Our customers repack loose surface-mount parts into pocketed carrier tape, in batches too small for an automatic line. We want to offer them a semi-automatic taping machine: the operator fills the pockets by hand, and the machine advances the tape, seals the cover tape by heat and winds up the result.

1. Volume and cost: 120 machines a year, at a works cost of no more than 6,000 €.
2. Tape: EIA-481 in 8, 12, 16, 24, 32, 44, 56 and 72 mm widths, with pockets up to 16 mm deep. Side play is at most 0.6 mm.
3. Changeover: from any width to any other within 10 minutes, without tools.
4. Cover tape: heat-activated, sealed at 140 to 180 °C with at least 50 N on each seam. It comes on 76.2 mm cores, in rolls up to 180 mm across. Finished tape must pass the EIA-481 peel test.
5. Output: 3,000 parts an hour, at pocket pitches up to 40 mm. It counts, stops at a set number and stops at an empty pocket.
6. Reels: 13 mm bore. Empty tape comes on reels up to 560 mm and 2.5 kg; finished reels reach 330 mm and 2 kg.
7. Place: on a workbench, within 1,650 × 550 × 550 mm without reels. Two people carry it, so 45 kg at most.
8. Supplies: 220 V single phase, and air at 0.49 MPa through a G1/4 connection.
9. Safety: hands work beside the track all shift. Fingers must not get into running nips or touch anything over 60 °C, and no mains voltage may be present outside a closed housing. An emergency stop must be within reach. EN 60204-1 applies.
10. Maker: a small machine shop with a sheet-metal corner. It can't pay for moulds or press dies, and two fitters build every machine.

---

All sizes are in millimetres.

## One fixed edge for eight tapes

EIA-481 puts the round holes 1.75 from one edge in every width. That edge becomes the datum: the rear rail, sprocket and hole counter never move. Only the front rail travels, by 64, which opens the track from 8.4 to 72.4.

The other cases follow from the brief. A 40 step needs a longer seal than 40, each seam needs 50 N at its worst, and reels of 2.5 and 2 kg hang outside the base.

| Choice | Taken | Alternative | Why it loses |
|---|---|---|---|
| Width | One moving rail | A pair of rails for each width | Eight pairs to make, store and bolt in |
| Width drive | Handwheel | Motor | Costs a motor and driver for a job of 8 turns |
| Feed | Sprocket | Friction rollers | 0.1% slip over 1,000 pockets at pitch 8 is a whole pocket |
| Sealing | Two pressing shoes | Heated rollers | The tape stops for hand loading, so contact time would vary |
| Heaters | 24 V | 220 V | Mains would run through flexing leads beside the hands |

## Moving a 740 rail without skewing it

The front rail rides on three rods of 10 in ball bushes 29 long. With one screw in the middle, 0.04 of play in worn bushes would let a rail end lag by 0.04 / 29 × 370 = 0.5, more than the tape's 0.4 side play. Two Tr8 × 4 screws, 530 apart and joined by a toothed belt, drive both ends instead. The handwheel turns them 2:1, so one turn moves the rail 8.

The deepest pockets must pass over these screws. Their tops lie at 127 and the tape's ledge at 145.3, which leaves 18.3.

The widest pocket in 8 tape is 4.35, so both ledges together may take 8.4 − 4.35 = 4.05. They take 3.2 behind and 0.7 in front. For wide tapes the front ledge slides out to 4.6 on slanted slots, under a thumb screw.

## Two seams, each at its own distance

Each rail carries its own head, so the front one follows the width. A fine screw sets the seam over 6 of travel, and the anvil underneath is taken along.

A shoe is 44 long with a land of 0.4. A 16 bore cylinder at 0.4 MPa gives 80 N. The return springs take 14 N at the bottom and the head's weight adds 3, so 69 N is left for the seam before friction, or 69 / (44 × 0.4) = 3.9 MPa. The shoe opens only 4.7, under the 6 that is usually allowed between pressing tools.

Brass block, shoe and heater hold about 40 J/K. At 80 W they warm by 160 K in 40 × 160 / 80 = 80 s, losses aside.

The block must not heat the slide or work loose from it. PEEK softens from about 143 °C, so it stays out of the clamped joint. A zirconia dowel carries the sealing force, and disc springs clamp two zirconia spacers. PEEK serves as a roof over the hot parts and as clamps for the leads.

## Pulling, counting, winding

The sprocket has 50 pins, so one turn is 200 of tape. It sits after the heads and pulls. A beam through the rear ledge counts holes, and a second sensor watches the pockets. The pinch roller bears on the sprocket alone, so it is only 30 long. At 8 tape it ends 2.4 inside the front rail's outer face, where one of 76 would hang 44 beyond it, bare beside the hands. A wall stands 3 from the roller on its in-running side and round its front end.

The take-up motor drives through a felt clutch, estimated to slip at 0.2 N m. On a full 330 reel that is 0.2 / 0.165 = 1.2 N of tape pull.

## Reels outside the feet

The supply spindle stands 380 beyond the right feet. Its 25 N reel tips with 25 × 0.38 = 9.5 N m. At 32 kg, the machine's weight need lie only 30 inside those feet to hold it.

The take-up arm is mounted low, so its tail can bolt through the control box into the left cross plate. The price is that a 330 reel reaches 38 below the feet, so the machine must then stand at the bench's left end.

## A light base and a closed box

A 10 thick aluminium deck, 650 × 200, weighs about 3 kg with its windows cut; steel would weigh about 9. Folded covers fill out the base to 335. All mains parts sit in one welded steel box behind the deck.

| Pieces | Material | Process, and what it asks |
|---|---|---|
| Deck, cross plates, rails, most brackets | 6061-T6 | Milled, anodised; inside corners rounded for the cutter |
| Side covers | 5052-H32 | Laser, folded, powder coated |
| Box, sheet guards | DC01 | Laser, folded; 1.5 sheet, as the covers, with relieved corners |
| Work plates, front ledge | 304 | Laser, the ledge also folded; bare metal under the parts |
| Shoes, anvils | O1 | Milled, hardened, ground |
| Heater blocks | Brass C360 | Milled, reamed |
| Reel spindles | 17-4PH | Turned, ground |
| Sprocket | 420 | Turned, pins milled |
| Supply arm | S235 | Laser-cut plates and a bent bar, welded |
| Pinch tyre | Urethane | Turned from cast tube |

At 120 a year none of these needs a mould or press die. The stepper, cylinders, valves, lead screws, bearings, belts, micrometer heads, heaters and most controls are bought.

## Order for two fitters

1. Foot bars, floor, valves, cross plates and feet, then the base's wires and air hose.
2. Deck, with guide rods, carriages and feed motor already hung under it.
3. Front rail with its head, width screws and belt, then the rear rail.
4. Sprocket drive, guards, pinch roller, cover guide and sensors.
5. Control box, reel arms and the remaining wiring.
6. Covers, handwheel and work plates; then earth, leak and peel tests.

## Check against the brief

| Target | Verdict |
|---|---|
| 6,000 €, 120 a year | Not costed: the parts' prices and the two fitters' hours for 120 machines have to be added up before release. Hand-set width, bought drives and processes without moulds or press dies serve it |
| 8 to 72 tape | Met: 8.4 to 72.4 |
| Pockets 16 deep | Met: 18.3 over the width screws |
| Play 0.6 | To be tested: 0.4 is set by eye to engraved ticks |
| Changeover | Met without tools: track, ledge and seams set by hand. Set screws in the cover guide's cheeks would need a hex key and hexagon nuts on the pocket sensor a spanner, so the cheeks have thumb screws with nylon tips and the sensor knurled nuts. The time is to be tested |
| 50 N a seam | To be tested: 69 N at 0.4 MPa before friction. The seam stands 13 to 19 beside the guide bars, which loads their bushes; the supply allows up to 0.49 MPa |
| 140 to 180 °C, peel | To be tested |
| Rolls of 180 on 76.2 cores | Met: 200 discs, core on a 76 ring |
| 3,000 an hour | To be tested. One part a step takes 0.27 s feed, 0.19 s stroke and 0.4 s dwell: about 4,200 before delays |
| Pitch 40 | Met: shoes of 44 |
| Counting, stops | Sensors, PLC and touch screen are in the model; the PLC's program has to be written, then tested |
| 560 reel | Met in size: 77 above the bench, its 13 bore on an arbor of 12.7. The supply arm's stress and sag under 2.5 kg aren't shown and have to be worked out |
| 330 reel | Met only at the bench's left end; whether customers can always place it there is a question to the buyer |
| Envelope | Met: 1,463 × 468 × 469 |
| 45 kg | Estimated at 32 kg; to be weighed |
| Supplies | Met: 220 V inlet, G1/4 regulator |
| Nips | Missed in part. With tape in the track, the pinch roller's in-running side and front end are shut: the widest slot left, over the tape, is 3.5 + 0.7 − 0.3 = 3.9, and ISO 13857 allows 4 from 2 away; the roller lies 6.5 behind it. In an empty wide track a finger can still reach under the wall between the rails. A lock that lets the feed run only with tape over the pins has to be worked out |
| 60 °C | Missed: the shoes' inner faces and the blocks' ends are bare. A hood must shut fingers out of both heads at every width, with the seam knobs and the cheeks' screws outside, and the cover guide must move away from the heads to make room for it; how the cover tape is threaded through it has to be worked out, and its outside temperature tested |
| Mains in a closed housing | Met: 220 V runs only inside the steel box, whose door is bolted and whose vents are 3 wide; only 24 V leaves it |
| Emergency stop | Met: one on the box, one on the base's front, 300 left of the front work plate's middle |
| EN 60204-1 | To be tested |

Two weak spots remain for the operator. The seams must be screwed out before the track closes to 8, and the clutch felts must stay dry and be renewed when tension wanders.

Open points, not yet in the model that follows:

- The hood over the heads holds up its release, since fingers are at risk.
- The lock against feeding in an empty track holds it up too, for the same reason.

design.py (build123d, millimetres) builds the pieces and their assembly, and ends with product, the parts list, where each made piece names the folder of its shop programs. Its other words: bodies: what moves as one, the first standing still; joins: how the copies of a body hold; joints: a tree, each at 0 in the pose drawn; stops: copies that meet at the end of a range; couples: gears, screws, belts and cables; followers: pushed along until they touch; springs: their two ends; order: each copy with the way it comes from, and how far; show: about six seconds of the product at work; edge: stands at a table's edge; carries: the load of its use; yearly: how many are made in a year; spec: the ratings, loads, sizes and flows of such a product; drives: what moves each axis; tools: tool points with their payload; harnesses: wires and cables with their ends, holds and runs, cut to length. Part 1 of 8:

FILE: design.py
"""Semi-automatic carrier tape taping machine. Tape runs from +x to -x, the operator stands at -y, x = 0 is the base's right end."""
import math
from contextlib import contextmanager
from functools import partial

from build123d import *


# ======================================================================== sizes
RIGHT, LEFT, BACK, FRONT, UP, DOWN = (1, 0, 0), (-1, 0, 0), (0, 1, 0), (0, -1, 0), (0, 0, 1), (0, 0, -1)
SIDES = (1, -1)
SHEET, BEND_R, ENGRAVE = 1.5, 1.5, 0.3
CLEAR = {3: 3.4, 4: 4.5, 5: 5.5, 6: 6.6}  # ISO 273 clearance holes
COUNTERBORE = {3: 6, 4: 7.5, 5: 9, 6: 11}
SINK = {3: 3.5, 4: 4.5, 5: 5.5, 6: 6.5}  # depth of a counterbore that hides its head
CLINCH = {3: (4.2, 6.3, 1.5), 4: (5.4, 7.9, 2)}  # hole, body, height
CLINCH_HOLE, STANDOFF_HOLE = CLINCH[4][0], 7.1
PLAY = 0.04  # comes off a shaft that slides or turns in a reamed hole
GRIP = 0.01  # comes off a bore that holds a bearing
PIN_GRIP = 0.02  # comes off a hole that holds a dowel
PRESS_FIT = 0.03  # goes on a pin or bush that is pressed into a reamed hole
LEAD_IN = 0.4  # chamfer at the mouth of a bearing's or bush's seat
CLIP_GROOVE = (6, 0.75)  # DIN 6799
DRY_BUSH_L, DRY_BUSH_WALL = 8, 1  # ISO 3547, lined with PTFE
SLOT_SCREW, SLOT_SCREW_WAY, FLOAT = (4, 4, 3, 5), 4.2, 0.05  # a shoulder screw, its slot, and the play under its head
BEARINGS = {"6001": (12, 28, 8, 17.1), "6902": (15, 28, 7, 19.2), "698": (8, 19, 6, 11.5), "686": (6, 13, 5, 8.2),  # bore, outside, width, inner ring
            "695": (5, 13, 4, 7.6), "623": (3, 10, 4, 5.2)}

# Base
BASE_L, BASE_W = 650, 335
FOOT_H, FOOT_D, FOOT_SPAN = 22, 50, 300
BAR_W, BAR_L, BAR_T = 50, 330, 10
PAN_Z = FOOT_H + BAR_T
FLOOR_Z = PAN_Z + SHEET
PAN_GAP = 1.5  # round the welded control box
DECK_W, DECK_T, DECK_Z = 200, 10, 110
UNDER_DECK = DECK_Z - DECK_T
SHOULDER_Z, SHOULDER_ANGLE = 65, 30
SHOULDER_IN = (DECK_Z - SHOULDER_Z) * math.tan(math.radians(SHOULDER_ANGLE))
COVER_LIP, COVER_GAP, COVER_SEAM_X = 20, 0.5, -405
COVER_SCREW_Y = (BASE_W - COVER_LIP) / 2 - 1
CROSS_T = 10
CROSS_X = (-CROSS_T / 2, COVER_SEAM_X, -BASE_L + CROSS_T / 2)
CROSS_SCREW_Y = (-80, 80)
CABLE_WAY_W, CABLE_WAY_Z = 130, (43.5, 84)
BULKHEAD_AT, BULKHEAD_THREAD, BULKHEAD_Z, MAIN_HOLE = (86, 56), 12, (-18, 10), 7.5  # air enters the base at this y and z
EARTH_AT = (-460, 90)
PEDAL_AT, PEDAL_THREAD = (-114, 63), 20  # y, z
FRONT_STOP_X, FRONT_STOP_Z, RESET_X = -502, 50.5, -472  # an emergency stop and the reset button on the base's front, left of the work plate
BENCH_END_X = -760  # a 330 take-up reel hangs beyond the bench's end

# Control box; its pieces have their origin at its front left bottom corner
BOX_X, BOX_W, BOX_D, BOX_H = -734, 257, 146, 366
BOX_RIGHT = BOX_X + BOX_W
TOWER_W, SLOPE_Z, SLOPE_ANGLE, BOX_FLANGE = 75, 228, 25, 17
SLOPE_IN = (BOX_H - SLOPE_Z) * math.tan(math.radians(SLOPE_ANGLE))
DOOR_GAP, DOOR_LIP = 1.5, 14
DOOR_EDGE = BOX_FLANGE + DOOR_GAP
PIVOT_IN, PIVOT_DEEP = 8, 7  # door pivot from the flange's edge and the back
DOOR_PIVOT = (BOX_W - BOX_FLANGE - PIVOT_IN, BOX_D - PIVOT_DEEP)
PIVOT_HOLE, DOOR_BOLT_HOLE, DOOR_BOLT_TURNS, EARTH_HOLE = 5.2, 5, 12, 4
DOOR_SWING, STAY_R, STAY_W, STAY_T, STAY_SCREW = 90, 68, 18, 5, 5
STAY_FOOT, STUD_D, PIVOT_WASHER = (-170, -15), 8, (10, 5.3, 1)
STUD_L = DOOR_EDGE - SHEET - PIVOT_WASHER[2]
BOX_DECK_SCREW_X = (-600, BOX_RIGHT - 8)  # close to the right wall, which takes a push on the box
BOX_BAR_SCREW_Y = (112, 132)
# Instruments and switchgear
PID_AT, PID_CUT = [(TOWER_W / 2, z) for z in (290, 239)], 45  # IEC 61554, 48 x 48
SCREEN_AT, SCREEN_CUT = (184, 76), (119, 93)  # across the box, up the slope
STOP_AT, START_AT, JOG_AT, BUTTON_HOLE = (98, 30), (98, 71), (98, 104), 22.3  # IEC 60947-5-1
WINDOW_AT, WINDOW = (208, 36), (72, 40, 8)  # lines pass from the box into the base
WINDOW_HOLES = {"motor": (4.5, 178, 34), "front": (5, 186, 40), "rear": (5, 200, 40), "deck": (3, 209, 40), "base": (8.5, 229, 40)}  # diameter, x, z
INLET_AT, INLET_CUT = (112, 272), (28, 48)  # IEC 60320 C14 module; the air hose passes under its plug
REGULATOR_AT, REGULATOR_HOLES, G_QUARTER = (64, 225), 28, (13.157, 1.337)  # ISO 228 G1/4
GLAND_AT, GLAND_HOLE = (22, 44), 12.3  # take-up motor cable
EARTH_STUDS, DOOR_EARTH_X = [(112, 190), (88, 190)], 200  # incoming earth, bonding
INTERLOCK_AT, INTERLOCK_HOLES = (116, 140), 16
VENT, VENT_PITCH, VENTS, FLOOR_VENTS_AT, WALL_VENTS_AT = (40, 3), 8, 7, (135, 38), (95, 325)
GEAR_AT, GEAR_PLATE, GEAR_STANDOFF = (BOX_W / 2, 135), (220, 158), 14
MODULE, MODULES, DIN_END, ENTRY_DEEP = 9, 24, 12, 3  # half a DIN 43880 module
DIVIDER_Z = (25, 26)  # in the ducts the mains lie under a divider and the 24 V wires over it
TIERS = {"mains": (12, 19), "control": (32, 40)}  # the terminals' heights over the gear plate
GEAR_RAIL_L, FLOOR_RAIL_L = MODULES * MODULE, 78
DUCT_W, DUCT_H, DUCT_WALL, DUCT_SLOT, DUCT_SILL = 25, 50, 1.5, 5, 8
BROKEN_FINGERS = (1, 3, 23)  # before the breaker and the earth terminal
DUCT_Y = (GEAR_PLATE[1] - DUCT_W) / 2
GEAR_SCREWS, DUCT_SCREWS = ([(sx * x, sy * DUCT_Y) for sx in SIDES for sy in SIDES] for x in (92, 60))
FLOOR_RAIL_AT, TERMINAL_BLOCK, WAY_PITCH, WAY_Y = (214, 88), (44, 32), 3.5, {"base": -12, "panel": 12}  # the wires go in from above
WAYS = [*(f"{head} {wire}" for head in ("front", "rear") for wire in ("+", "link", "-", "PE")), "deck PE", "stop in", "stop out", "stop reset",
        "pedal +", "pedal signal", *(f"{sensor} {wire}" for sensor in ("counter", "pocket") for wire in ("signal", "-", "+"))]
PLUGS = {"pluggable 3.81 3": (12.2, 11, 6), "pluggable 5.08 2": (10.2, 15, 8), "pluggable 5.08 4": (20.3, 15, 8), "JST XH 2": (7.3, 5.7, 5)}  # width, thickness, depth in the socket
DRIVER_AT, DRIVER_HOLES, DRIVER_H, DRIVER_HEADER = (53, 102), 88, 27, (-19, 18, 29)  # header: y, thickness, height; its plugs stand clear of the duct
DRIVER_PORTS = {name: (plug, (x, DRIVER_HEADER[0], DRIVER_HEADER[2])) for name, plug, x in
                (("signals", "pluggable 3.81 3", -23.5), ("supply", "pluggable 5.08 2", -5.5), ("motor", "pluggable 5.08 4", 17))}
SCREEN_DEEP, PID_DEEP, INLET_DEEP, BUTTON_DEEP, PEDAL_DEEP = 30, 66, 24, 38, 18
SCREEN_PORTS = {name: (plug, (x, -25, -SCREEN_DEEP)) for name, plug, x in (("supply", "pluggable 5.08 2", -24), ("data", "pluggable 3.81 3", 30))}
BOARD_AT, BOARD = (138, 100), (70, 62, 1.6)
BOARD_SCREWS = [(sx * (BOARD[0] / 2 - 5.5), sy * (BOARD[1] / 2 - 5.5)) for sx in SIDES for sy in SIDES]
BOARD_PORT_Y, BOARD_PORTS, PIN_PITCH = -26, {"supply": -19.5, "signals": -7.5, "motor": 4.5, "valves": 16.5}, 2.5  # JST XH
SMALL_PORTS, SMALL_PITCH = ("signals", "motor"), 2  # JST PH, so that each plug fits one header only
HEAT_SUPPLY_AT, HEAT_SUPPLY, HEAT_SUPPLY_FLANGE = (103.5, 210), (55, 194, 26), (12, 2)  # on studs inside the right wall, which cools it

# Air and lines in the base; the manifold's origin is the middle of its underside, a valve's the middle of its seat
AIR_BAR, TUBE_D, MAIN_D = 4, 4, 6
MANIFOLD_AT, MANIFOLD_BLOCK, STATION_PITCH = (-280, -13), (56, 44, 30), 20
VALVE, SOLENOID, SPOOL_D, SPOOL_LAND, SPOOL_STROKE = (56, 18, 18), (26, 15, 22), 6, 3, 5
PORT_D, PORT_PITCH, PORT_STAGGER, PORT_THREAD = 2.5, 8, 5, (5, 7)
GALLERY_D, GALLERY_Z, OUTLET_Z = 4, 7, 16
GALLERY_X = {"supply": 0, "lift": -2 * PORT_PITCH, "press": 2 * PORT_PITCH}  # each side of the pistons has its own exhaust and throttle
OUTLETS = {"press": (PORT_PITCH, PORT_STAGGER), "lift": (-PORT_PITCH, -PORT_STAGGER)}
O_RING, O_RING_SEAT = (4, 1), 0.8
VALVE_SCREWS, MANIFOLD_HOLES = ([(side * x, side * y) for side in SIDES] for x, y in ((12, -6), (PORT_PITCH, 17)))
FITTING_L, FITTING_THREAD_L, SILENCER_L = 16, 4, 18

# Side covers: x of the right end, length, screws from the middle
SIDE_COVERS = {"long": (0, -COVER_SEAM_X - COVER_GAP, (-135, 0, 135)),
               "front": (COVER_SEAM_X, BASE_L + COVER_SEAM_X, (-60, 60)),
               "rear": (COVER_SEAM_X, COVER_SEAM_X - BOX_RIGHT - COVER_GAP, (-18, 18))}

# Track, for EIA-481 tape; a rail's origin is on its underside, below the wall that guides the tape's edge
TAPES, TWO_ROW_TAPE = (8, 12, 16, 24, 32, 44, 56, 72), 32  # from 32 up, tapes have a second row of holes
TAPE_W, TAPE_PLAY, TAPE_T = 56, 0.4, 0.3
HOLE_PITCH, HOLE_EDGE = 4, 1.75
REAR_Y = 10
FRONT_Y = REAR_Y - TAPE_W - TAPE_PLAY
HOLE_Y = REAR_Y - TAPE_PLAY / 2 - HOLE_EDGE
WIDTH_RANGE = (TAPE_W - max(TAPES), TAPE_W - min(TAPES))
RAIL, RAIL_Z, RAIL_NOSE_X, RAIL_NOSE_R, RAIL_END_R = 20, 126, 45, 8, 3
RAIL_END_X = {1: -706, -1: -695}
RAIL_TOP = RAIL_Z + RAIL
REAR_MID, FRONT_MID = REAR_Y + RAIL / 2, FRONT_Y - RAIL / 2
GROOVE, LEDGE_T = 0.7, 3
LEDGE = {1: 3.2, -1: 0.7}  # rear, front; they pass the widest EIA-481 pockets, 4.35, 8.2, 12.1 and 20.1 on tapes 8 to 24
LAP = {1: 2.4, -1: 1}  # how far the plates reach over the tape's edges
# From the entry to behind the pinch roller the front ledge is an angle that slides out on slanted slots, as far as the pockets allow
LEDGE_OUT, LEDGE_SHEET, LEDGE_ANGLE, LEDGE_REBATE = 4.6, 0.6, 30, 1
LEDGE_TRAVEL = round((LEDGE_OUT - LEDGE[-1]) / math.sin(math.radians(LEDGE_ANGLE)), 2)
LEDGE_TABS, LEDGE_TAB_Y = [(-15, RAIL_NOSE_X - RAIL_NOSE_R), (-336, -76), (-439, -356)], -15.5
LEDGE_SCREW_X, LEDGE_LOCK_X, LEDGE_SCREW_Y = (25, -100, -210, -320, -425), 10, -8
EXIT_TAB, EXIT_SCREW_X, EXIT_RISE = (-688, -612), (-682, -626), 5  # the last tab and its screws lie in a step of the rail, and pass over the sprocket hood
ROLLER_RELIEF, LEDGE_DIP, LEDGE_RAMP = 0.3, 5, 3  # the pinch roller bears on the sprocket alone
WALL_Y = {1: REAR_Y, -1: FRONT_Y}
TAPE_Z = RAIL_TOP - GROOVE
POST_X, POST_D, POST_PILOT = (-190, -315, -424), 16, (10, 2)  # the pilots locate the rear rail on the deck
PLATE_X = {1: (-386, 44), -1: (-435, 32)}
PLATE_W = {1: 206, -1: 158}
PLATE_SCREWS = {1: [(-344, 11), (-40, 11)], -1: [(-378, -16), (-40, -16)]}
SUPPORT_X, SUPPORT_L, SUPPORT_T = -193, 350, 10
LANE_Y = {side: side * (DECK_W + SUPPORT_T) / 2 - WALL_Y[side] for side in SIDES}
SUPPORT_SCREWS, SUPPORT_DROP, STRIP_T = (-110, 0, 110), 2, 1
ENTRY_COVER_X, ENTRY_COVER, ENTRY_COVER_HOLES = 19, (18, 21), (8, 16)
TAPE_COVER_X = {1: [ENTRY_COVER_X], -1: [ENTRY_COVER_X, -645]}  # the third holds the tape down before the pinch roller
ENTRY_X, ENTRY_BRACKET, ENTRY_SCREW_Z = 39, (12, 16, 34), (6, 12.5)
ENTRY_PIN_D, ENTRY_PIN_L, ENTRY_PIN_Y, ENTRY_COLLAR, ENTRY_SOCKET = 5, 57, -10, (16, 7), 5.5

# Width drive
SCREW_X, SCREW_Z, SCREW_LEAD = (-60, -590), 123, 4
BLOCK_W, BLOCK_HOLES, NOTCH_H = 28, 20, 8.5
FRONT_BLOCK_Y, FRONT_BLOCK_T, LOW_BLOCK_H = -83, 8, 22
LOCK_Y, LOCK_T = 37, 12
NUT_FLANGE, NUT_HOLES, NUT_SINK = (22, 3.5), 16, 5.5  # flange and screw heads lie behind the tape's wall
PULLEY_L, BELT_W, BELT_MID, PULLEY_SCREW_Z = 16, 6, 4.5, 12.5
WIDTH_PITCH, WIDTH_TEETH = 2, 20
IDLER_X, IDLER_Z, IDLER_TRAVEL, IDLER_BRACKET, IDLER_COLLAR = -100, 132, 10, (22, 20, 33), (7, 2)
IDLER_SCREWS = [(side * 5.5, 13) for side in SIDES]
# The width knob stands free before the base, and turns the right screw twice a turn by a second belt
CRANK_AT, CRANK_TEETH, CRANK_TAKE_UP = (-130, COVER_GAP - DECK_W / 2, 85), 40, 4
CRANK_BLOCK, CRANK_SCREWS = (28, 25, 36), [(-9, -11), (9, -29)]
CRANK_SHAFT, CRANK_JOURNAL_D, CRANK_FLAT, CRANK_FLOAT = (12, 82), 8, 5.5, 0.1
CRANK_HOLE, CRANK_NOTCH_X, CRANK_NOTCH_Y = 18, (-116, -62), 127  # in the side cover
KNOB_D, KNOB_L, KNOB_HUB = 70, 16, (22, 8)
CRANK_R, CRANK_ANGLE, CRANK_HANDLE, CRANK_THREAD = 26, 270, (14, 40), (5, 7)
HANDLE_PIN_D, HANDLE_COLLAR = 7, (10, 3)
GUIDE_X, SLOT_W = (-28, -349, -452), 11
ROD_D, ROD_Z, HOLDER_W, HOLDER_T, HOLDER_HOLES, TONGUE_HOLES = 10, 84, 20, 10, 12, 10
BALL_BUSH, WIPER_T = (19, 29), 2.5  # LM10UU
CARRIAGE_W, CARRIAGE_L = 26, BALL_BUSH[1] + 2 * WIPER_T
PAN_BOND_AT = (-447, 72)  # an earth wire joins deck and floor pan here
BOND_DEEP, RAIL_BOND_X, HEAD_BOND_X, RAIL_SCREW_Z = 7.5, -530, -505, 5
RAIL_LUG_LEAN, LOOP_LUG_LEAN, HEAD_LUG_LEAN = 35, 110, 20  # on the rail from straight down, on the head from straight up
HEAD_LOOP_Y = 44  # the heater block's earth wire loops round the carrier
HOLDER_Y = [FRONT_MID + move + side * (CARRIAGE_L + HOLDER_T) / 2 for move, side in zip(WIDTH_RANGE, (-1, 1))]

# Sealing heads; origin on the seam at the ledge's height, +y away from the tape
SEAL_X, SHOE_L, SHOE_LIFT, SEAM_W, SEAM_TRAVEL = -509, 44, 4.7, 0.4, 6
SEAM_OUT = {1: 2.7, -1: 0.3}  # from the tape's wall, screwed right out
NARROW_SEAM, WIDE_SEAM = {1: 2.95, -1: 0.45}, 4.2  # beside the widest pockets of tapes to 24; from 32 up, half a millimetre inside the cover's edges
SEAM_SET = {side: (WIDE_SEAM if TAPE_W >= TWO_ROW_TAPE else NARROW_SEAM[side]) - SEAM_OUT[side] for side in SIDES}
SHOE_T, HEAT_BLOCK_T, HEAT_GAP, SLIDE_T, CARRIER_T = 3, 11, 4, 7, 10
HEAT_BLOCK_Y = SHOE_T - SEAM_W / 2
HEAT_BLOCK_BACK = HEAT_BLOCK_Y + HEAT_BLOCK_T
SLIDE_Y = HEAT_BLOCK_BACK + HEAT_GAP
SLIDE_MID, CARRIER_Y = SLIDE_Y + SLIDE_T / 2, SLIDE_Y + SLIDE_T
BOSS_W, BOSS_Y, KEEPER_Y, KEEPER_GROOVE, SEAM_KNOB = 17, 44, 38, (4, 3.1), (14, 10)
KEEPER_PIN, KEEPER_X, WAVE_GAP = (3, 12), 3.55, 0.6
SEAM_DIVISIONS, TICK_L = 10, 3  # 0.05 a tick
SEAM_PIN, SEAM_PIN_THREAD = (6, 22), (4, 8)  # ISO 8735, pressed through the slide: 63 MPa of bending at the peak force
SEAM_STOP_SEAT = (8, SLIDE_T + CARRIER_T + SEAM_TRAVEL - SEAM_PIN[1])  # the screw in each pin's end stops on it
STACK_Z, SLIDE_Z, CARRIER_Z, SHOE_SCREW_Z = (10, 31), (9, 31.5), (8, 21), 22.5
INSULATOR_T = 2
ROOF_Z = (SLIDE_Z[1], SLIDE_Z[1] + INSULATOR_T)  # the insulator reaches over the hot parts
STACK_ROOM = 50  # between the carrier's arms
# Only zirconia and two stainless screws join heater block and slide: a dowel carries the sealing force,
# and disc springs keep 1.1 kN on each of two spacers, hot or cold
HEAT_DOWEL, HEAT_DOWEL_Z, HEAT_DOWEL_DEEP = (4, 14), 20, 4
HEAT_SPACER, HEAT_WASHER, DISC_SPRING = (6, 3.2, 8), (7, 3.2, 3), (7, 3.2, 0.65)  # outside, bore, fitted height
STACK_SCREW_Z, STACK_SINK, SPACER_SINK = 25.5, (8, 4.5), (7, HEAT_SPACER[2] - HEAT_GAP)
CARRIER_MID = sum(CARRIER_Z) / 2
SHOE_HOLES, STACK_HOLES, PIN_HOLES = 24, 12, 26
HEATER_D, HEATER_L, HEATER_CAP, HEATER_AT = 6, 40, (5, 3.5), (7, 15)
PROBE_AT, PROBE_L, PROBE_THREAD_L, PROBE_DEEP = (7, SHOE_SCREW_Z), 3, 4.5, 7  # the thermocouple, and at the other end the earth lug
FUSE, FUSE_SEAL, FUSE_AT = (4.5, 12), (3.5, 1.5), (6.5, 27.5)
SHOE_BAR_D, SHOE_BAR_SPAN, SHOE_BAR_Y, SHOE_BAR_TAP, YOKE = 6, 58, 13, (3, 10), (68, 12, 8)
SHOE_BUSH = (8, 16)  # sized to H7 by its fitting mandrel; a return spring stands on it
HOT_PLAY = 0.08  # comes off the bars, whose span grows by 0.04 in the warm carrier
CYLINDER, CYLINDER_HOLES, CYLINDER_BORE, CYLINDER_STROKE = (34, 20, 35), 24, 16, 5
CYLINDER_PORTS, ELBOW_LEAN = [(4, -6), (4, -29)], 25  # y and z on the cylinder's side
# The leads are clamped at the head's right end and on the rail's outer face, and arch over the head between
LEAD_CLAMP_X, LEAD_CLAMP = (-11, 4.5), (8, 5.5)
LEAD_GROOVE = (-7, 4.2, 4.2)  # from the clamp's screw, width, depth
LEAD_ARM_X, LEAD_ARM_Y, LEAD_ARM_T, LEAD_ARM_HOLES, RAIL_CLAMP_X = 32, HEATER_AT[0] - LEAD_GROOVE[0], 6, 28, SEAL_X - 45.5
YOKE_Z = RAIL_Z - TAPE_Z - CYLINDER[2] - 6
ANVIL_T, ANVIL_Y, ANVIL_HOLES, ANVIL_HOLE_Y = SLOT_SCREW[1] - FLOAT, (-0.3, 25), 34, 10
LONG_PIN, ANVIL_PINS, ANVIL_PIN_WAY = (3, 20), 38, 3.1  # by these the seam slide takes its anvil along
ANVIL_HARD_Y = 7.8  # the strip under shoe and wheel is hardened
ANVIL_FINGER = (56, ANVIL_HARD_Y)  # the front anvil runs on under the press wheel
TUBE_WINDOW_X, TUBE_WINDOW_Y = (-566, -522), 72  # in the deck, to reach the air tubes

# Cover tape guide, sensors, press roller
GUIDE_AT, GUIDE_BLOCK, GUIDE_TOP = -463, 16, 179
GUIDE_POST_T, GUIDE_END_Y, GUIDE_END_T = 24, -65.5, 20
GUIDE_ROD_Z, GUIDE_ROLLER_Z, SLIDE_ROD_D, GUIDE_ROLLER_D = 171, 153, 8, 11
GUIDE_SCREW_Z, GUIDE_BORE, GUIDE_SPRING_L, GUIDE_AXLE_TAP = (5.5, 14.5), 21, 11, (4, 12)
GUIDE_SINK, GUIDE_END_LOW = 7, 6
GUIDE_KEY_Y, GUIDE_KEY_GAP = 4, 0.05
CHEEK_Y, CHEEK_T = (10.5, -14), 7  # they open to 65.5, for the cover of a 72 tape
DIAL_STEM, DIAL_TIP, DIAL_PITCH, DIAL_RANGE = 8, 11, 0.5, 2
DIAL_SLEEVE, DIAL_THIMBLE, THIMBLE_Z, DIAL_DIVISIONS = (10, 18), (12, 18), 8, 25  # 0.02 a tick
COUNTER_X, COUNTER, COUNTER_FOOT, COUNTER_HOLES, COUNTER_SCREW_Z = -424, 27, (23, 9), 16, 13.5
BEAM_HOLE, EMITTER_Z = 1.2, 123  # the counter's beam rises through the ledge from under the deepest pockets
COUNTER_Y, COUNTER_STEP, COUNTER_THREAD_L, COUNTER_SINK = (-15, 24), (4, 3), 12, 6
SENSOR_X, SENSOR_POST_Y, SENSOR_POST_D, SENSOR_POST_H, SENSOR_ARM, SENSOR_L, SENSOR_NUT = -402, 16, 7, 29, (10, 72, 4), 30, (12, 2.5)
PRESS_X, PRESS_ROD_H, PRESS_FACE, PRESS_WALL = -570, 24, -75, (-41, -29)
PRESS_LEFT, PRESS_RIGHT, PRESS_WEB, PRESS_RIM, PRESS_EAR_Y, PRESS_LOCK_Y = -21, 18, (8, 27), 7, -90, -86.5
PRESS_SCREWS, PRESS_BASE_T, PRESS_BASE_AT = [(-14, -16.5), (13.5, -16.5)], 6, (-13, -11)
PRESS_BOSS_X, PRESS_BUSH_Y = -9, (PRESS_WALL[0], PRESS_BASE_AT[1] - DRY_BUSH_L)  # the rod slides in two bushes
PRESS_LEVER_Y, PRESS_LEVER_T, PRESS_TAIL, PRESS_LEVER_Z, PRESS_LEG = 0, 8, -12.5, (-7, 8), (10, 3.5)
PRESS_WHEEL = (11, BEARINGS["623"][1] / 2 - GROOVE - PRESS_ROD_H)  # from the rod
LEVER_SPRING_X, LEVER_SEAT, PRESS_KEY_GAP = -8, (6, 2), 0.25
NIP_X, NIP_BAR, NIP_Y, NIP_Z, NIP_STEP = -616, (-4, 5), (-78, 9), (2, 12), (1, 7)
NIP_SCREWS = [(-12, 4.5), (-19, 4.5)]
NIP_GAP, NIP_WALL_T, NIP_TOE, NIP_APRON_Z = 3, 3.5, 5, 3.5  # before the sprocket's pins and round the roller's front end a wall stands close to the roller

# Feed
FEED_X, PINS, SPROCKET_T, SPROCKET_HUB, PIN = -668, 50, 2, (20, 12), (1, 0.9, 1.5)  # pin: along the tape, across, high
SPROCKET_D = round(PINS * HOLE_PITCH / math.pi - TAPE_T, 1)
FEED_Z = TAPE_Z - SPROCKET_D / 2
FEED_HOUSING_Y, FEED_HOUSING_L, FEED_HOUSING_Z, FEED_HOUSING_OUT = 44, 32, 78, 16
FEED_SCREW_Z, FEED_SCREWS, FEED_SINK = 90, (7, 25), 13
SPROCKET_FACE = FEED_HOUSING_Y - HOLE_Y + PIN[1] / 2  # from the housing's rear face
FEED_BELT_Y = FEED_HOUSING_Y + 1 + PULLEY_L - BELT_MID
FEED_PITCH, MOTOR_TEETH, FEED_TEETH = 3, 16, 32  # the belt pulls with 118 N at the rated torque
SPROCKET_SLOT, BELT_SLOT = (19, 7), (30, 12)  # in the deck's left end
BELT_WINDOW = ((-638, -572), (52, 74))  # in the deck, under the belt hood: fingers lay the belt round the motor's pulley through it
SHROUD_RIGHT, SHROUD_WALL, SHROUD_BORE, SHROUD_MOUTH = -618, 0.6, 68, 30
SHROUD_SCREWS = [(-699, 13.5), (-624, 5)]  # x, and z on the rail
MOTOR_AT, MOTOR_Y, MOTOR_PLATE, MOTOR_PLATE_HOLES, BELT_TAKE_UP = (-598, 66), 42, (64, 8), 34, 8
PULLEY_GUARD, PULLEY_GUARD_HOLES = (66, 62, 30), 24  # the belt passes between it and the shaft's end
KEY_WAY = (5, 3)  # in the motor plate, for the key of the pulley's set screw
NEMA_SIDE, NEMA_PILOT, NEMA_HOLES = 56.4, 38.1, 47.14  # NEMA 23
GUARD_X, GUARD_Y, GUARD_SCREWS = (RAIL_END_X[1], -651), (-12, 66), (-9, 9)
GUARD_TOP, HOOD_END, HOOD_FOOT, BELT_HOOD_H = 123, {1: -570, -1: -614}, 20, 22
HOOD_WALL = {1: GUARD_Y[1] + 1, -1: GUARD_Y[0] - 2}
HOOD_SCREWS = [(x, HOOD_WALL[side] + side * 13) for side in SIDES for x in (-634, HOOD_END[side] - 7)]
PINCH_D, PINCH_CORE_D, PINCH_L, PINCH_Y, PINCH_COLLAR_D, PINCH_GROOVE = 46, 36, 30, 14, 11, (42, 1.6)  # it ends over the front rail even at 8 tape
PINCH_Z = TAPE_Z + PINCH_D / 2
PINCH_REACH, PINCH_ARM_H, PINCH_ARM_T, PINCH_LIFT = 40, 18, 9.8, 15
PINCH_X = FEED_X + PINCH_REACH
PINCH_SPRING_X, PINCH_SEAT, PINCH_POST_T, PINCH_SCREWS = 18, 4, 12, (-2, 10)
PINCH_ARM_X, PINCH_POST_X, PINCH_SEAT_D, STOP_PIN = (-76, 25), (-8, 17), 7, (5, 20)
PINCH_STOP = Vector(14, -(PINCH_ARM_H + STOP_PIN[0]) / 2).rotate(Axis.Z, -PINCH_LIFT)

# Reels; a spindle's pieces have z toward the operator
ARBOR_D, ARBOR_FLAT, JOURNAL_D = 12.7, 5.5, 12  # for the EIA-481 reel bore of 13
DISC_T, DISC_PCD, FELT_T, FINE_PITCH, THREAD_RELIEF = 3, 24, 1.5, 1, 2
DRIVE_PIN_R, DRIVE_PIN_ANGLE, DRIVE_PIN_SEAT, DRIVE_PIN_NOSE = 9.2, 120, (2.5, 6), (1.4, 2.5)  # for the EIA-481 key slot, 1.5 wide on 20.2
LOBED_D, LOBE_D, LOBE_W, LOBES, LOBED_T = 130, 164, 24, 6, 5
CLAMP_HUB, CLAMP_SCREW_Z = [(32, 7), (21, 36), (32, 11)], 15
SUPPLY_AT = (355, 89, 357)  # both reels seat 3 behind the tape's rear wall
ARM_H, ARM_W, ARM_T, ARM_RIM, ARM_OUTER_R, ARM_INNER_R = 90, 80, 3, 7, 30, 10
WEB_T = 8  # bears a push of 150 N along the spindle
MOUNT_T, MOUNT_W, ARM_FOOT_T = 12, 40, 4
FOOT_FLANGE = 18  # the shortest that lies across the brake's die
FOOT_TOE = 6  # the flanges run out into the rim with this radius
RIM_START = MOUNT_T + FOOT_FLANGE + FOOT_TOE
ARM_SCREWS = [(y, z) for y in (15, 32) for z in (24, 66)]  # from the arm's front bottom edge
MOUNT_SCREWS = [(23, 11), (23, 45)]
SUPPLY_HOUSING, SUPPLY_HOLES, SUPPLY_HUB, SUPPLY_DISC_D = (45, 60), 36, (32, 13), 155
SUPPLY_CLAMP_Z, SUPPLY_END, SUPPLY_COLLAR = 109, 271, (20, 13)
COLLAR_SCREW_Z = 3.5
HOUSING_BORE, BRAKE_Z, BRAKE_BORE, BRAKE_THREAD = 24, 33, 6.8, (8, 13)
TAKEUP_AT, TAKEUP_ANGLE = (-948, DECK_W / 2 + SHEET, 127), 15
TAKEUP_ARM_W, TAKEUP_NOSE, FLAT_ARM_T, TAKEUP_TAIL = 60, 27, 10, (312, -91)  # tail inside the box
TAKEUP_ARM_SCREWS, TAIL_SCREW_Z = [(230, -45), (230, -77)], (44, 68)  # to the box, and through it to the left cross plate
TAKEUP_HOUSING, TAKEUP_HOLES, TAKEUP_HUB, TAKEUP_DISC_D = (50, 46), 40, (44, 15), 88
CLUTCH_PLATE_L, ROUND_PULLEY_T, ROUND_BELT_D, BELT_GROOVE_R = 11, 10, 4, 2.5
QUILL_D, QUILL_OUT = 18, 0.5
CLUTCH_PLATE_Z = TAKEUP_HOUSING[1] + QUILL_OUT
TAKEUP_PULLEY_Z = CLUTCH_PLATE_Z + CLUTCH_PLATE_L + FELT_T
TAKEUP_HUB_Z = TAKEUP_PULLEY_Z + ROUND_PULLEY_T + FELT_T
TAKEUP_CLAMP_Z, TAKEUP_END = 130, 250
CLUTCH_SEAT_L, CLUTCH_SPRING_L, CLUTCH_NUT = 12, 12.5, (24, 9)
CLUTCH_SEAT_Z = -QUILL_OUT - CLUTCH_SEAT_L
CLUTCH_SPIGOT, CLUTCH_PIN, CLUTCH_SLOT_L, CLUTCH_SCREW_Z = (17, 2), (3, 16), 7, 5.5
WINDER_REACH, WINDER_CUP, WINDER_HOLES, WINDER_PCD, WINDER_PITCH_D = 170, (54, 58), 46, 31, (40, 24)
WINDER_D, WINDER_PILOT, WINDER_FLOOR = 37, 12, 3
WINDER_GUARD_X, WINDER_GUARD_W, WINDER_GUARD_Z = (10, WINDER_REACH + 29), 57, (55.5, 78.5)  # inside
GUARD_POST_X, GUARD_POST_D, GUARD_POST_TAP = (85, 130), 10, (4, 14)
COVER_AT, COVER_ARM_W, COVER_ARM_X, COVER_ARM_SCREWS = (-817, DECK_W / 2 + SHEET + COVER_GAP, 369), 40, (-18, 145), (108, 136)
ARM_SEAT_T = 5
COVER_POST, COVER_POST_HOLES, COVER_LOCK_Z, COVER_SOCKET = (35, 70), 22, 45, 35
COVER_DISC_D, COVER_PCD, COVER_SHAFT_D, COVER_SLEEVE_D = 200, 28, 10, 20
COVER_DISC_Z, COVER_FLANGE, COVER_HUB, COVER_CORE = (92, 124), (35, 4), (42, 65), (76, 5)  # 3 inch core
COVER_SLEEVE_Z = (COVER_DISC_Z[0] - COVER_FLANGE[1], 193)
COVER_SPRING_L, COVER_NUT, COVER_THREAD_Z, COVER_NOSE = 19, (18, 11), (205, 239), (6, 6)
NUT_SCREW_Z, NUT_SCREW_L, NUT_SCREW_ANGLE = 4, 10, 150
COVER_KEYWAY, COVER_LOCK_ANGLE = (5, 15.5), 240  # the front disc and its hub slide off over the nut's screw
COVER_RECESS = (34, 25)  # with the widest roll the hub turns round the nut and its screw
CORE_GRIP, CORE_GROOVE = (72, 1.5), (73.6, 2)  # an O-ring, squeezed 0.2 by the core, takes the roll along
SIGHT_HOLE, SIGHT_R, SIGHT_ANGLE = 10, 70, 57
COVER_FLAT, COVER_BUSH, DRAG_D, DRAG_WASHER_T = 4, (12, 12), 17, 1

# What holds the wires
CLIP_REACH, CLIP_WALL, CLIP_T, CLIP_BORE = 6.5, 0.9, 1.6, 5  # P-clips
SENSOR_LEAD_HOLE = 8
ANCHOR_AT = (-553, 25)  # a screwed clip grips the loom that follows the front rail
TIE_MOUNT, TIE_BRIDGE, TIE_TUNNEL = (19, 1.5), (8, 4), (4, 1.5)  # width and height
FLOOR_TIES = {"trunk": (-465, 56, RIGHT, 8.5), "stop": (-421, -45, FRONT, 3.6), "tubes": (-462, 31, (5, -1, 0), TUBE_D),  # x, y, the bundle's way and diameter
              "valves 1": (-378, 22, FRONT, 4.6), "valves 2": (-350, -55, RIGHT, 4.6), "valves 3": (-230, -55, RIGHT, 4.6),
              "pedal 1": (-160, PEDAL_AT[0], RIGHT, 3), "pedal 2": (-70, PEDAL_AT[0], RIGHT, 3),
              **{f"air {k}": (CROSS_X[1] + x, BULKHEAD_AT[0], RIGHT, MAIN_D) for k, x in enumerate((-145, -72, 72), 1)}}
BOX_TIES = {"Box left wall-1": (RIGHT, {name: ((SHEET, y, z), way, d) for name, y, z, way, d in (  # the way a face looks, and its ties
                ("inlet", 98, 224, DOWN, 4.7), ("mains", 45, GEAR_AT[1] + DUCT_Y, FRONT, 6.6), ("left riser", 31, GEAR_AT[1], DOWN, 4.8), ("door switch", 90, GEAR_AT[1] - DUCT_Y, FRONT, 3.4))}),
            "Box right wall-1": (LEFT, {name: ((BOX_W - SHEET, y, z), way, d) for name, y, z, way, d in (
                ("heater mains", 64, 255, UP, 5.3), ("lower probe", 30, 80, UP, 1.5), ("upper probe", 30, GEAR_AT[1], UP, 1.5),
                ("right riser", 51.5, GEAR_AT[1], DOWN, 5.2), ("panel", 76, GEAR_AT[1] - DUCT_Y, BACK, 9.1))}),
            "Box floor-1": (UP, {"driver": ((94, 45, SHEET), LEFT, 4.3)}),
            "Takeup arm-1": (BACK, {"take-up": ((62, SHEET + FLAT_ARM_T, 38), RIGHT, 3.5)})}
HOSE_TIE = ((0, 14, 118), (0, -1, -1.8), MAIN_D)  # outside the left wall
MOTOR_TIE = (19, 4.3)  # on the pulley guard: behind the motor's face, and the bundle's diameter


# ======================================================================== features
def about(size, middle=0):
    return middle - size / 2, middle + size / 2


def row(number, pitch):
    return [(k - (number - 1) / 2) * pitch for k in range(number)]


def polar(radius, angle):
    return radius * math.cos(math.radians(angle)), radius * math.sin(math.radians(angle))


def three(pcd, z):
    """Three points on a pitch circle, clear of a set screw on +x."""
    return [(*polar(pcd / 2, angle), z) for angle in (60, 180, 300)]


def at(point, way=UP):
    """A place whose z points along way; its x stays along x where it can."""
    return Location(Plane(origin=point, x_dir=BACK if abs(way[0]) > 0.9 else RIGHT, z_dir=way))


def block(x, y, z, mode=Mode.ADD):
    with Locations((min(x), min(y), min(z))):
        Box(*(abs(b - a) for a, b in (x, y, z)), align=Align.MIN, mode=mode)


def cut(x, y, z):
    block(x, y, z, Mode.SUBTRACT)


def boss(d, points, way, length, mode=Mode.ADD):
    with Locations(*[at(p, way) for p in points]):
        Cylinder(d / 2, length, align=(Align.CENTER, Align.CENTER, Align.MIN), mode=mode)


def drill(d, points, way, depth):
    """Plain holes; a tapped hole is drawn at its thread's diameter."""
    boss(d, points, way, depth, Mode.SUBTRACT)


def counterbore(m, points, way, depth, sink=None):
    drill(CLEAR[m], points, way, depth)
    drill(COUNTERBORE[m], points, way, sink or SINK[m])


def countersink(m, points, way, depth):
    drill(CLEAR[m], points, way, depth)
    with Locations(*[at(p, way) for p in points]):
        Cone(1.12 * m, m / 2, 0.62 * m, align=(Align.CENTER, Align.CENTER, Align.MIN), mode=Mode.SUBTRACT)


def bore_seat(d, point, way, depth):
    """A bore for a bearing or bush, with a lead-in."""
    drill(d, [point], way, depth)
    with Locations(at(point, way)):
        Cone(d / 2 + LEAD_IN, d / 2, LEAD_IN, align=(Align.CENTER, Align.CENTER, Align.MIN), mode=Mode.SUBTRACT)


def end_seats(d, length, depth):
    """A seat in each end of a piece that stands on z = 0."""
    bore_seat(d, (0, 0, 0), UP, depth)
    bore_seat(d, (0, 0, length), DOWN, depth)


def outline(points, radii=()):
    """A polygon whose corners are rounded by the radii, taken in the points' order."""
    with BuildSketch() as sketch:
        with BuildLine():
            Polyline(*points, close=True)
        make_face()
        for point, radius in zip(points, radii):
            if radius:
                fillet(sketch.vertices().sort_by_distance(Vector(point))[0], radius)
    return sketch.sketch


def folded(points, t=SHEET, radii=None):
    """Section of a sheet that lies left of the line through the points; radii are the bends' inside radii."""
    line = [Vector(p) for p in points]
    normals = [(b - a).normalized().rotate(Axis.Z, 90) for a, b in zip(line, line[1:])]
    pairs = list(zip([normals[0], *normals], [*normals, normals[-1]]))
    other = [p + (a + b) * (t / (1 + a.dot(b))) for p, (a, b) in zip(line, pairs)]
    bends = [(r + t, r) if a.cross(b).Z > 0 else (r, r + t) for r, (a, b) in zip(radii or [BEND_R] * len(line), pairs[1:-1])]
    return outline(line + other[::-1], [0, *(near for near, _ in bends), 0, 0, *(far for _, far in bends[::-1])])


def prism(sketch, axis, span, mode=Mode.ADD):
    """Extrudes a sketch over a span of one axis: along x it is drawn in (y, z), along y in (x, z), along z in (x, y)."""
    plane, way = {"x": (Plane.YZ, RIGHT), "y": (Plane.XZ, BACK), "z": (Plane.XY, UP)}[axis]
    extrude(Pos(Vector(way) * min(span)) * (plane * sketch), abs(span[1] - span[0]), dir=way, mode=mode)


def rounded(x, y, radius):
    return outline([(x[0], y[0]), (x[1], y[0]), (x[1], y[1]), (x[0], y[1])], [radius] * 4)


def slots(width, travel, points):
    """Slots along x, round at both ends."""
    with BuildSketch() as sketch:
        with Locations(*points):
            SlotCenterToCenter(travel, width)
    return sketch.sketch


def ticks(lines, out=UP):
    """V grooves between pairs of points, in a face that looks this way."""
    vee = outline([(0, -ENGRAVE), (0, ENGRAVE), (-ENGRAVE, 0)])
    for start, end in lines:
        way = Vector(end) - start
        extrude(Plane(start, x_dir=out, z_dir=way) * vee, way.length, dir=way, mode=Mode.SUBTRACT)


def turn(steps, bore=0, start=0, edge=0.3):
    """Revolves (diameter, length) steps about z, with both outer ends chamfered."""
    points, z = [], start
    for d, length in steps:
        points += [(d / 2, z), (d / 2, z + length)]
        z += length
    if edge:
        first, last = points[0][0], points[-1][0]
        points = [(first - edge, start), (first, start + edge), *points[1:-1], (last, z - edge), (last - edge, z)]
    revolve(Plane.XZ * outline([(bore / 2, start), *points, (bore / 2, z)]), Axis.Z)


def groove(d, span):
    """A groove round z, down to this diameter."""
    revolve(Plane.XZ * rounded((d / 2, d), span, 0), Axis.Z, mode=Mode.SUBTRACT)


def hexagon(across, span, mode=Mode.ADD):
    prism(outline([polar(across / math.sqrt(3), angle) for angle in range(0, 360, 60)]), "z", span, mode)


def flat(x, z):
    """A flat for a set screw on the +x side of a shaft."""
    cut((x, x + 10), about(20), z)


def side_hole(m, z, d, way=RIGHT):
    drill(m, [(0, 0, z)], way, d / 2)


def make_ring(d, bore, length):
    with BuildPart() as piece:
        turn([(d, length)], bore, edge=0)
    return piece.part


# ======================================================================== base
def foot_bar(side):
    with BuildPart() as piece:
        block(about(BAR_W), about(BAR_L), (0, BAR_T))
        drill(10, [(0, y, 0) for y in about(FOOT_SPAN)], UP, BAR_T)
        drill(CLEAR[5], [(side * (BAR_W - CROSS_T) / 2, y, 0) for y in CROSS_SCREW_Y], UP, BAR_T)
        if side < 0:
            drill(5, [(0, y, 0) for y in BOX_BAR_SCREW_Y], UP, BAR_T)
    return piece.part


def make_right_foot_bar():
    return foot_bar(1)


def make_left_foot_bar():
    return foot_bar(-1)


def cover_screws(kind, side):
    right, length, holes = SIDE_COVERS[kind]
    return [(right - length / 2 + x, side * COVER_SCREW_Y) for x in holes]


COVER_PLACES = {"Long cover": ("long", 1), "Crank cover": ("long", -1), "Front cover": ("front", -1), "Rear cover": ("rear", 1)}
MANIFOLD_SCREWS = [(MANIFOLD_AT[0] + x, MANIFOLD_AT[1] + y) for x, y in MANIFOLD_HOLES]
ANCHOR_SCREW = (ANCHOR_AT[0] + CLIP_REACH, ANCHOR_AT[1])

def make_floor_pan():
    with BuildPart() as piece:
        block((-BASE_L, 0), about(BAR_L), (0, SHEET))
        prism(rounded((BOX_X, BOX_RIGHT + PAN_GAP), (DECK_W / 2 - PAN_GAP, BASE_W), 2), "z", (0, SHEET), Mode.SUBTRACT)
        drill(CLEAR[5], [(x, y, 0) for x in CROSS_X for y in CROSS_SCREW_Y], UP, SHEET)
        drill(CLEAR[4], [(*p, 0) for place in COVER_PLACES.values() for p in cover_screws(*place)], UP, SHEET)
        drill(CLEAR[4], [(*p, 0) for p in MANIFOLD_SCREWS], UP, SHEET)
        drill(EARTH_HOLE, [(*PAN_BOND_AT, 0)], UP, SHEET)
        drill(CLINCH[3][0], [(*ANCHOR_SCREW, 0)], UP, SHEET)
    return piece.part


def cross_plate():
    """Fills the base's section inside the side covers; y and z are the machine's."""
    half, lean = BASE_W / 2 - SHEET - COVER_GAP, math.radians(SHOULDER_ANGLE)
    lip, seat = BASE_W / 2 - COVER_LIP - 1, DECK_W / 2 + COVER_GAP
    rear = [(lip, FLOOR_Z), (lip, FLOOR_Z + SHEET + COVER_GAP), (half, FLOOR_Z + SHEET + COVER_GAP), (half, SHOULDER_Z - SHEET * math.tan(lean / 2)),
            (half - SHOULDER_IN + SHEET * (1 - math.tan(lean)), DECK_Z - SHEET), (seat, DECK_Z - SHEET), (seat, UNDER_DECK)]
    radii = [0, 0, 2, 2, 2, 0, 0]
    prism(outline(rear + [(-y, z) for y, z in rear[::-1]], radii + radii[::-1]), "x", about(CROSS_T))
    drill(5, [(0, y, FLOOR_Z) for y in CROSS_SCREW_Y], UP, 13)
    drill(5, [(0, y, UNDER_DECK) for y in CROSS_SCREW_Y], DOWN, 15)


def make_right_cross_plate():
    with BuildPart() as piece:
        cross_plate()
        drill(6, [(CROSS_T / 2, SUPPLY_AT[1] + y, PAN_Z + z) for y, z in MOUNT_SCREWS], LEFT, CROSS_T)
        drill(PEDAL_THREAD, [(CROSS_T / 2, *PEDAL_AT)], LEFT, CROSS_T)
    return piece.part


def make_middle_cross_plate():
    with BuildPart() as piece:
        cross_plate()
        prism(rounded(about(CABLE_WAY_W), CABLE_WAY_Z, 10), "x", about(CROSS_T), Mode.SUBTRACT)
        drill(MAIN_HOLE, [(CROSS_T / 2, *BULKHEAD_AT)], LEFT, CROSS_T)
    return piece.part


def make_left_cross_plate():
    with BuildPart() as piece:
        cross_plate()
        cut(about(CROSS_T), (DECK_W / 2, BASE_W), (0, DECK_Z))  # the control box stands here
        cut(about(CROSS_T), about(SPROCKET_SLOT[1], HOLE_Y), (FEED_Z - SPROCKET_D / 2, DECK_Z))
        cut(about(CROSS_T), about(BELT_SLOT[1], FEED_BELT_Y), (FEED_HOUSING_Z - 2, DECK_Z))
        drill(BULKHEAD_THREAD + 0.5, [(CROSS_T / 2, *BULKHEAD_AT)], LEFT, CROSS_T)
        drill(5, [(CROSS_T / 2, FEED_HOUSING_Y - z, FEED_SCREW_Z) for z in FEED_SCREWS], LEFT, CROSS_T)
        drill(5, [(0, DECK_W / 2, z) for z in TAIL_SCREW_Z], FRONT, 12)
    return piece.part


RAIL_BOLT_X = [*POST_X, *(x for screw in SCREW_X for x in about(BLOCK_HOLES, screw))]
HOLDER_SCREWS = [(x, y) for guide in GUIDE_X for x in about(HOLDER_HOLES, guide) for y in HOLDER_Y]
MOTOR_PLATE_SCREWS = [(x, MOTOR_Y + MOTOR_PLATE[1] / 2) for x in about(MOTOR_PLATE_HOLES, MOTOR_AT[0])]
CRANK_DECK_SCREWS = [(CRANK_AT[0] + x, CRANK_AT[1] - z) for x, z in CRANK_SCREWS]
LOW_BLOCK_SCREWS = [(x, y) for screw, y in [*((s, FRONT_BLOCK_Y - FRONT_BLOCK_T / 2) for s in SCREW_X), (SCREW_X[1], LOCK_Y)] for x in about(BLOCK_HOLES, screw)]
IDLER_AT = Pos(IDLER_X, FRONT_BLOCK_Y - FRONT_BLOCK_T + SHEET, DECK_Z)
PILOT_SEAT = POST_PILOT[1] + 0.3
SENSOR_LEAD_AT = (COUNTER_X + CLIP_REACH, REAR_Y + RAIL + COUNTER_FOOT[0] + CLIP_WALL + CLIP_BORE / 2)  # under the counter block's clip


def make_deck():
    through = (0, DECK_T)
    travel = (FRONT_Y - RAIL + WIDTH_RANGE[0] - 4, FRONT_Y + WIDTH_RANGE[1] + 3)
    with BuildPart() as piece:
        block((-BASE_L, 0), about(DECK_W), through)
        for x in GUIDE_X:
            prism(rounded(about(SLOT_W, x), travel, 3), "z", through, Mode.SUBTRACT)
        prism(rounded((RAIL_CLAMP_X - 1, SEAL_X + YOKE[0] / 2 + 2), (travel[0] - 3, REAR_Y + RAIL + 2), 4), "z", through, Mode.SUBTRACT)  # cylinders and leads
        prism(rounded(TUBE_WINDOW_X, (REAR_Y, TUBE_WINDOW_Y), 4), "z", through, Mode.SUBTRACT)
        prism(rounded(*BELT_WINDOW, 4), "z", through, Mode.SUBTRACT)
        drill(SENSOR_LEAD_HOLE, [(*SENSOR_LEAD_AT, 0)], UP, DECK_T)
        for (length, width), y in ((SPROCKET_SLOT, HOLE_Y), (BELT_SLOT, FEED_BELT_Y)):
            prism(rounded(about(2 * length, -BASE_L), about(width, y), 3), "z", through, Mode.SUBTRACT)
        drill(POST_PILOT[0], [(x, REAR_MID, DECK_T) for x in POST_X], DOWN, PILOT_SEAT)
        drill(4, [(IDLER_AT * Pos(*p, -DECK_Z)).position for p in IDLER_SCREWS], UP, DECK_T)
        counterbore(5, [(x, y, DECK_T) for x in CROSS_X[1:2] for y in CROSS_SCREW_Y], DOWN, DECK_T)
        for x, end in ((CROSS_X[0], 1), (CROSS_X[2], -1)):  # at the ends the heads' pockets run out
            for y in CROSS_SCREW_Y:
                counterbore(5, [(x, y, DECK_T)], DOWN, DECK_T)
                cut((x, x + end * CROSS_T), about(COUNTERBORE[5], y), (DECK_T - SINK[5], DECK_T))
        counterbore(4, [(*p, DECK_T) for p in HOLDER_SCREWS], DOWN, DECK_T)
        for travel, points in ((BELT_TAKE_UP, MOTOR_PLATE_SCREWS), (CRANK_TAKE_UP, CRANK_DECK_SCREWS)):  # motor and crank slide to tension their belts
            prism(slots(CLEAR[4], travel, points), "z", through, Mode.SUBTRACT)
            prism(slots(COUNTERBORE[4], travel, points), "z", (DECK_T - SINK[4], DECK_T), Mode.SUBTRACT)
        drill(4, [(*p, 0) for p in [*((x, REAR_MID) for x in RAIL_BOLT_X), *LOW_BLOCK_SCREWS, *HOOD_SCREWS, EARTH_AT, (COUNTER_X, HOLE_Y)]], UP, DECK_T)
        for side in SIDES:
            drill(4, [(SUPPORT_X + x, side * DECK_W / 2, DECK_T / 2) for x in SUPPORT_SCREWS], (0, -side, 0), 14)
        drill(5, [(x, DECK_W / 2, DECK_T / 2) for x in BOX_DECK_SCREW_X], FRONT, 13)
        drill(4, [(*PAN_BOND_AT, 0)], UP, BOND_DEEP)
    return piece.part


def side_cover(kind):
    """Origin in the middle of its length; y and z are those of a rear cover."""
    _, length, holes = SIDE_COVERS[kind]
    half = BASE_W / 2
    prism(folded([(half - COVER_LIP, FLOOR_Z), (half, FLOOR_Z), (half, SHOULDER_Z), (half - SHOULDER_IN, DECK_Z), (DECK_W / 2 + COVER_GAP, DECK_Z)]), "x", about(length))
    drill(CLINCH_HOLE, [(x, COVER_SCREW_Y, FLOOR_Z) for x in holes], UP, SHEET)


def long_cover():
    reach = SUPPORT_X + SUPPORT_L / 2 + SIDE_COVERS["long"][1] / 2 + 0.5
    side_cover("long")
    cut((-reach, reach), (0, DECK_W / 2 + SUPPORT_T + COVER_GAP), (UNDER_DECK, DECK_Z))  # clears the plate support on either side


def make_long_cover():
    with BuildPart() as piece:
        long_cover()
    return piece.part


def make_crank_cover():
    """The long cover in front, which passes the width knob's shaft and belt"""
    middle, (x, _, z) = -SIDE_COVERS["long"][1] / 2, CRANK_AT
    shaft, out = on_shoulder(middle - x, 1, z)
    with BuildPart() as piece:
        long_cover()
        prism(rounded([middle - end for end in CRANK_NOTCH_X], (0, CRANK_NOTCH_Y), 2), "z", (UNDER_DECK, DECK_Z), Mode.SUBTRACT)
        drill(CRANK_HOLE, [shaft - Vector(out) * 2 * SHEET], out, 3 * SHEET)
    return piece.part


def on_shoulder(x, side, height=(SHOULDER_Z + DECK_Z) / 2):
    """A point on a side cover's slope, and the way out of it."""
    y, z = polar(1, SHOULDER_ANGLE)
    return Vector(x, side * (BASE_W / 2 - (height - SHOULDER_Z) * z / y), height), (0, side * y, z)


def on_skirt(x, side, height):
    """A point on a side cover's upright face, and the way out of it."""
    return Vector(x, side * BASE_W / 2, height), (0, side, 0)


def make_front_cover():
    right, length, _ = SIDE_COVERS["front"]
    middle = right - length / 2
    with BuildPart() as piece:
        side_cover("front")
        for button, out in (on_skirt(middle - FRONT_STOP_X, 1, FRONT_STOP_Z), on_shoulder(middle - RESET_X, 1)):
            drill(BUTTON_HOLE, [button - Vector(out) * 2 * SHEET], out, 3 * SHEET)
    return piece.part


def make_rear_cover():
    with BuildPart() as piece:
        side_cover("rear")
    return piece.part


def make_plate_support():
    with BuildPart() as piece:
        block(about(SUPPORT_L), about(SUPPORT_T), (-SUPPORT_DROP, RAIL_TOP - STRIP_T - UNDER_DECK))
        counterbore(4, [(x, SUPPORT_T / 2, DECK_T / 2) for x in SUPPORT_SCREWS], FRONT, SUPPORT_T)
        drill(20, [(SUPPORT_X - SCREW_X[0], SUPPORT_T / 2, SCREW_Z - UNDER_DECK)], FRONT, SUPPORT_T)  # at the front it clears the belt pulley
    return piece.part


def make_slide_strip():
    """Tops a plate support; the front work plate slides on it when the width is set"""
    with BuildPart() as piece:
        block(about(SUPPORT_L), about(SUPPORT_T), (0, STRIP_T))
    return piece.part
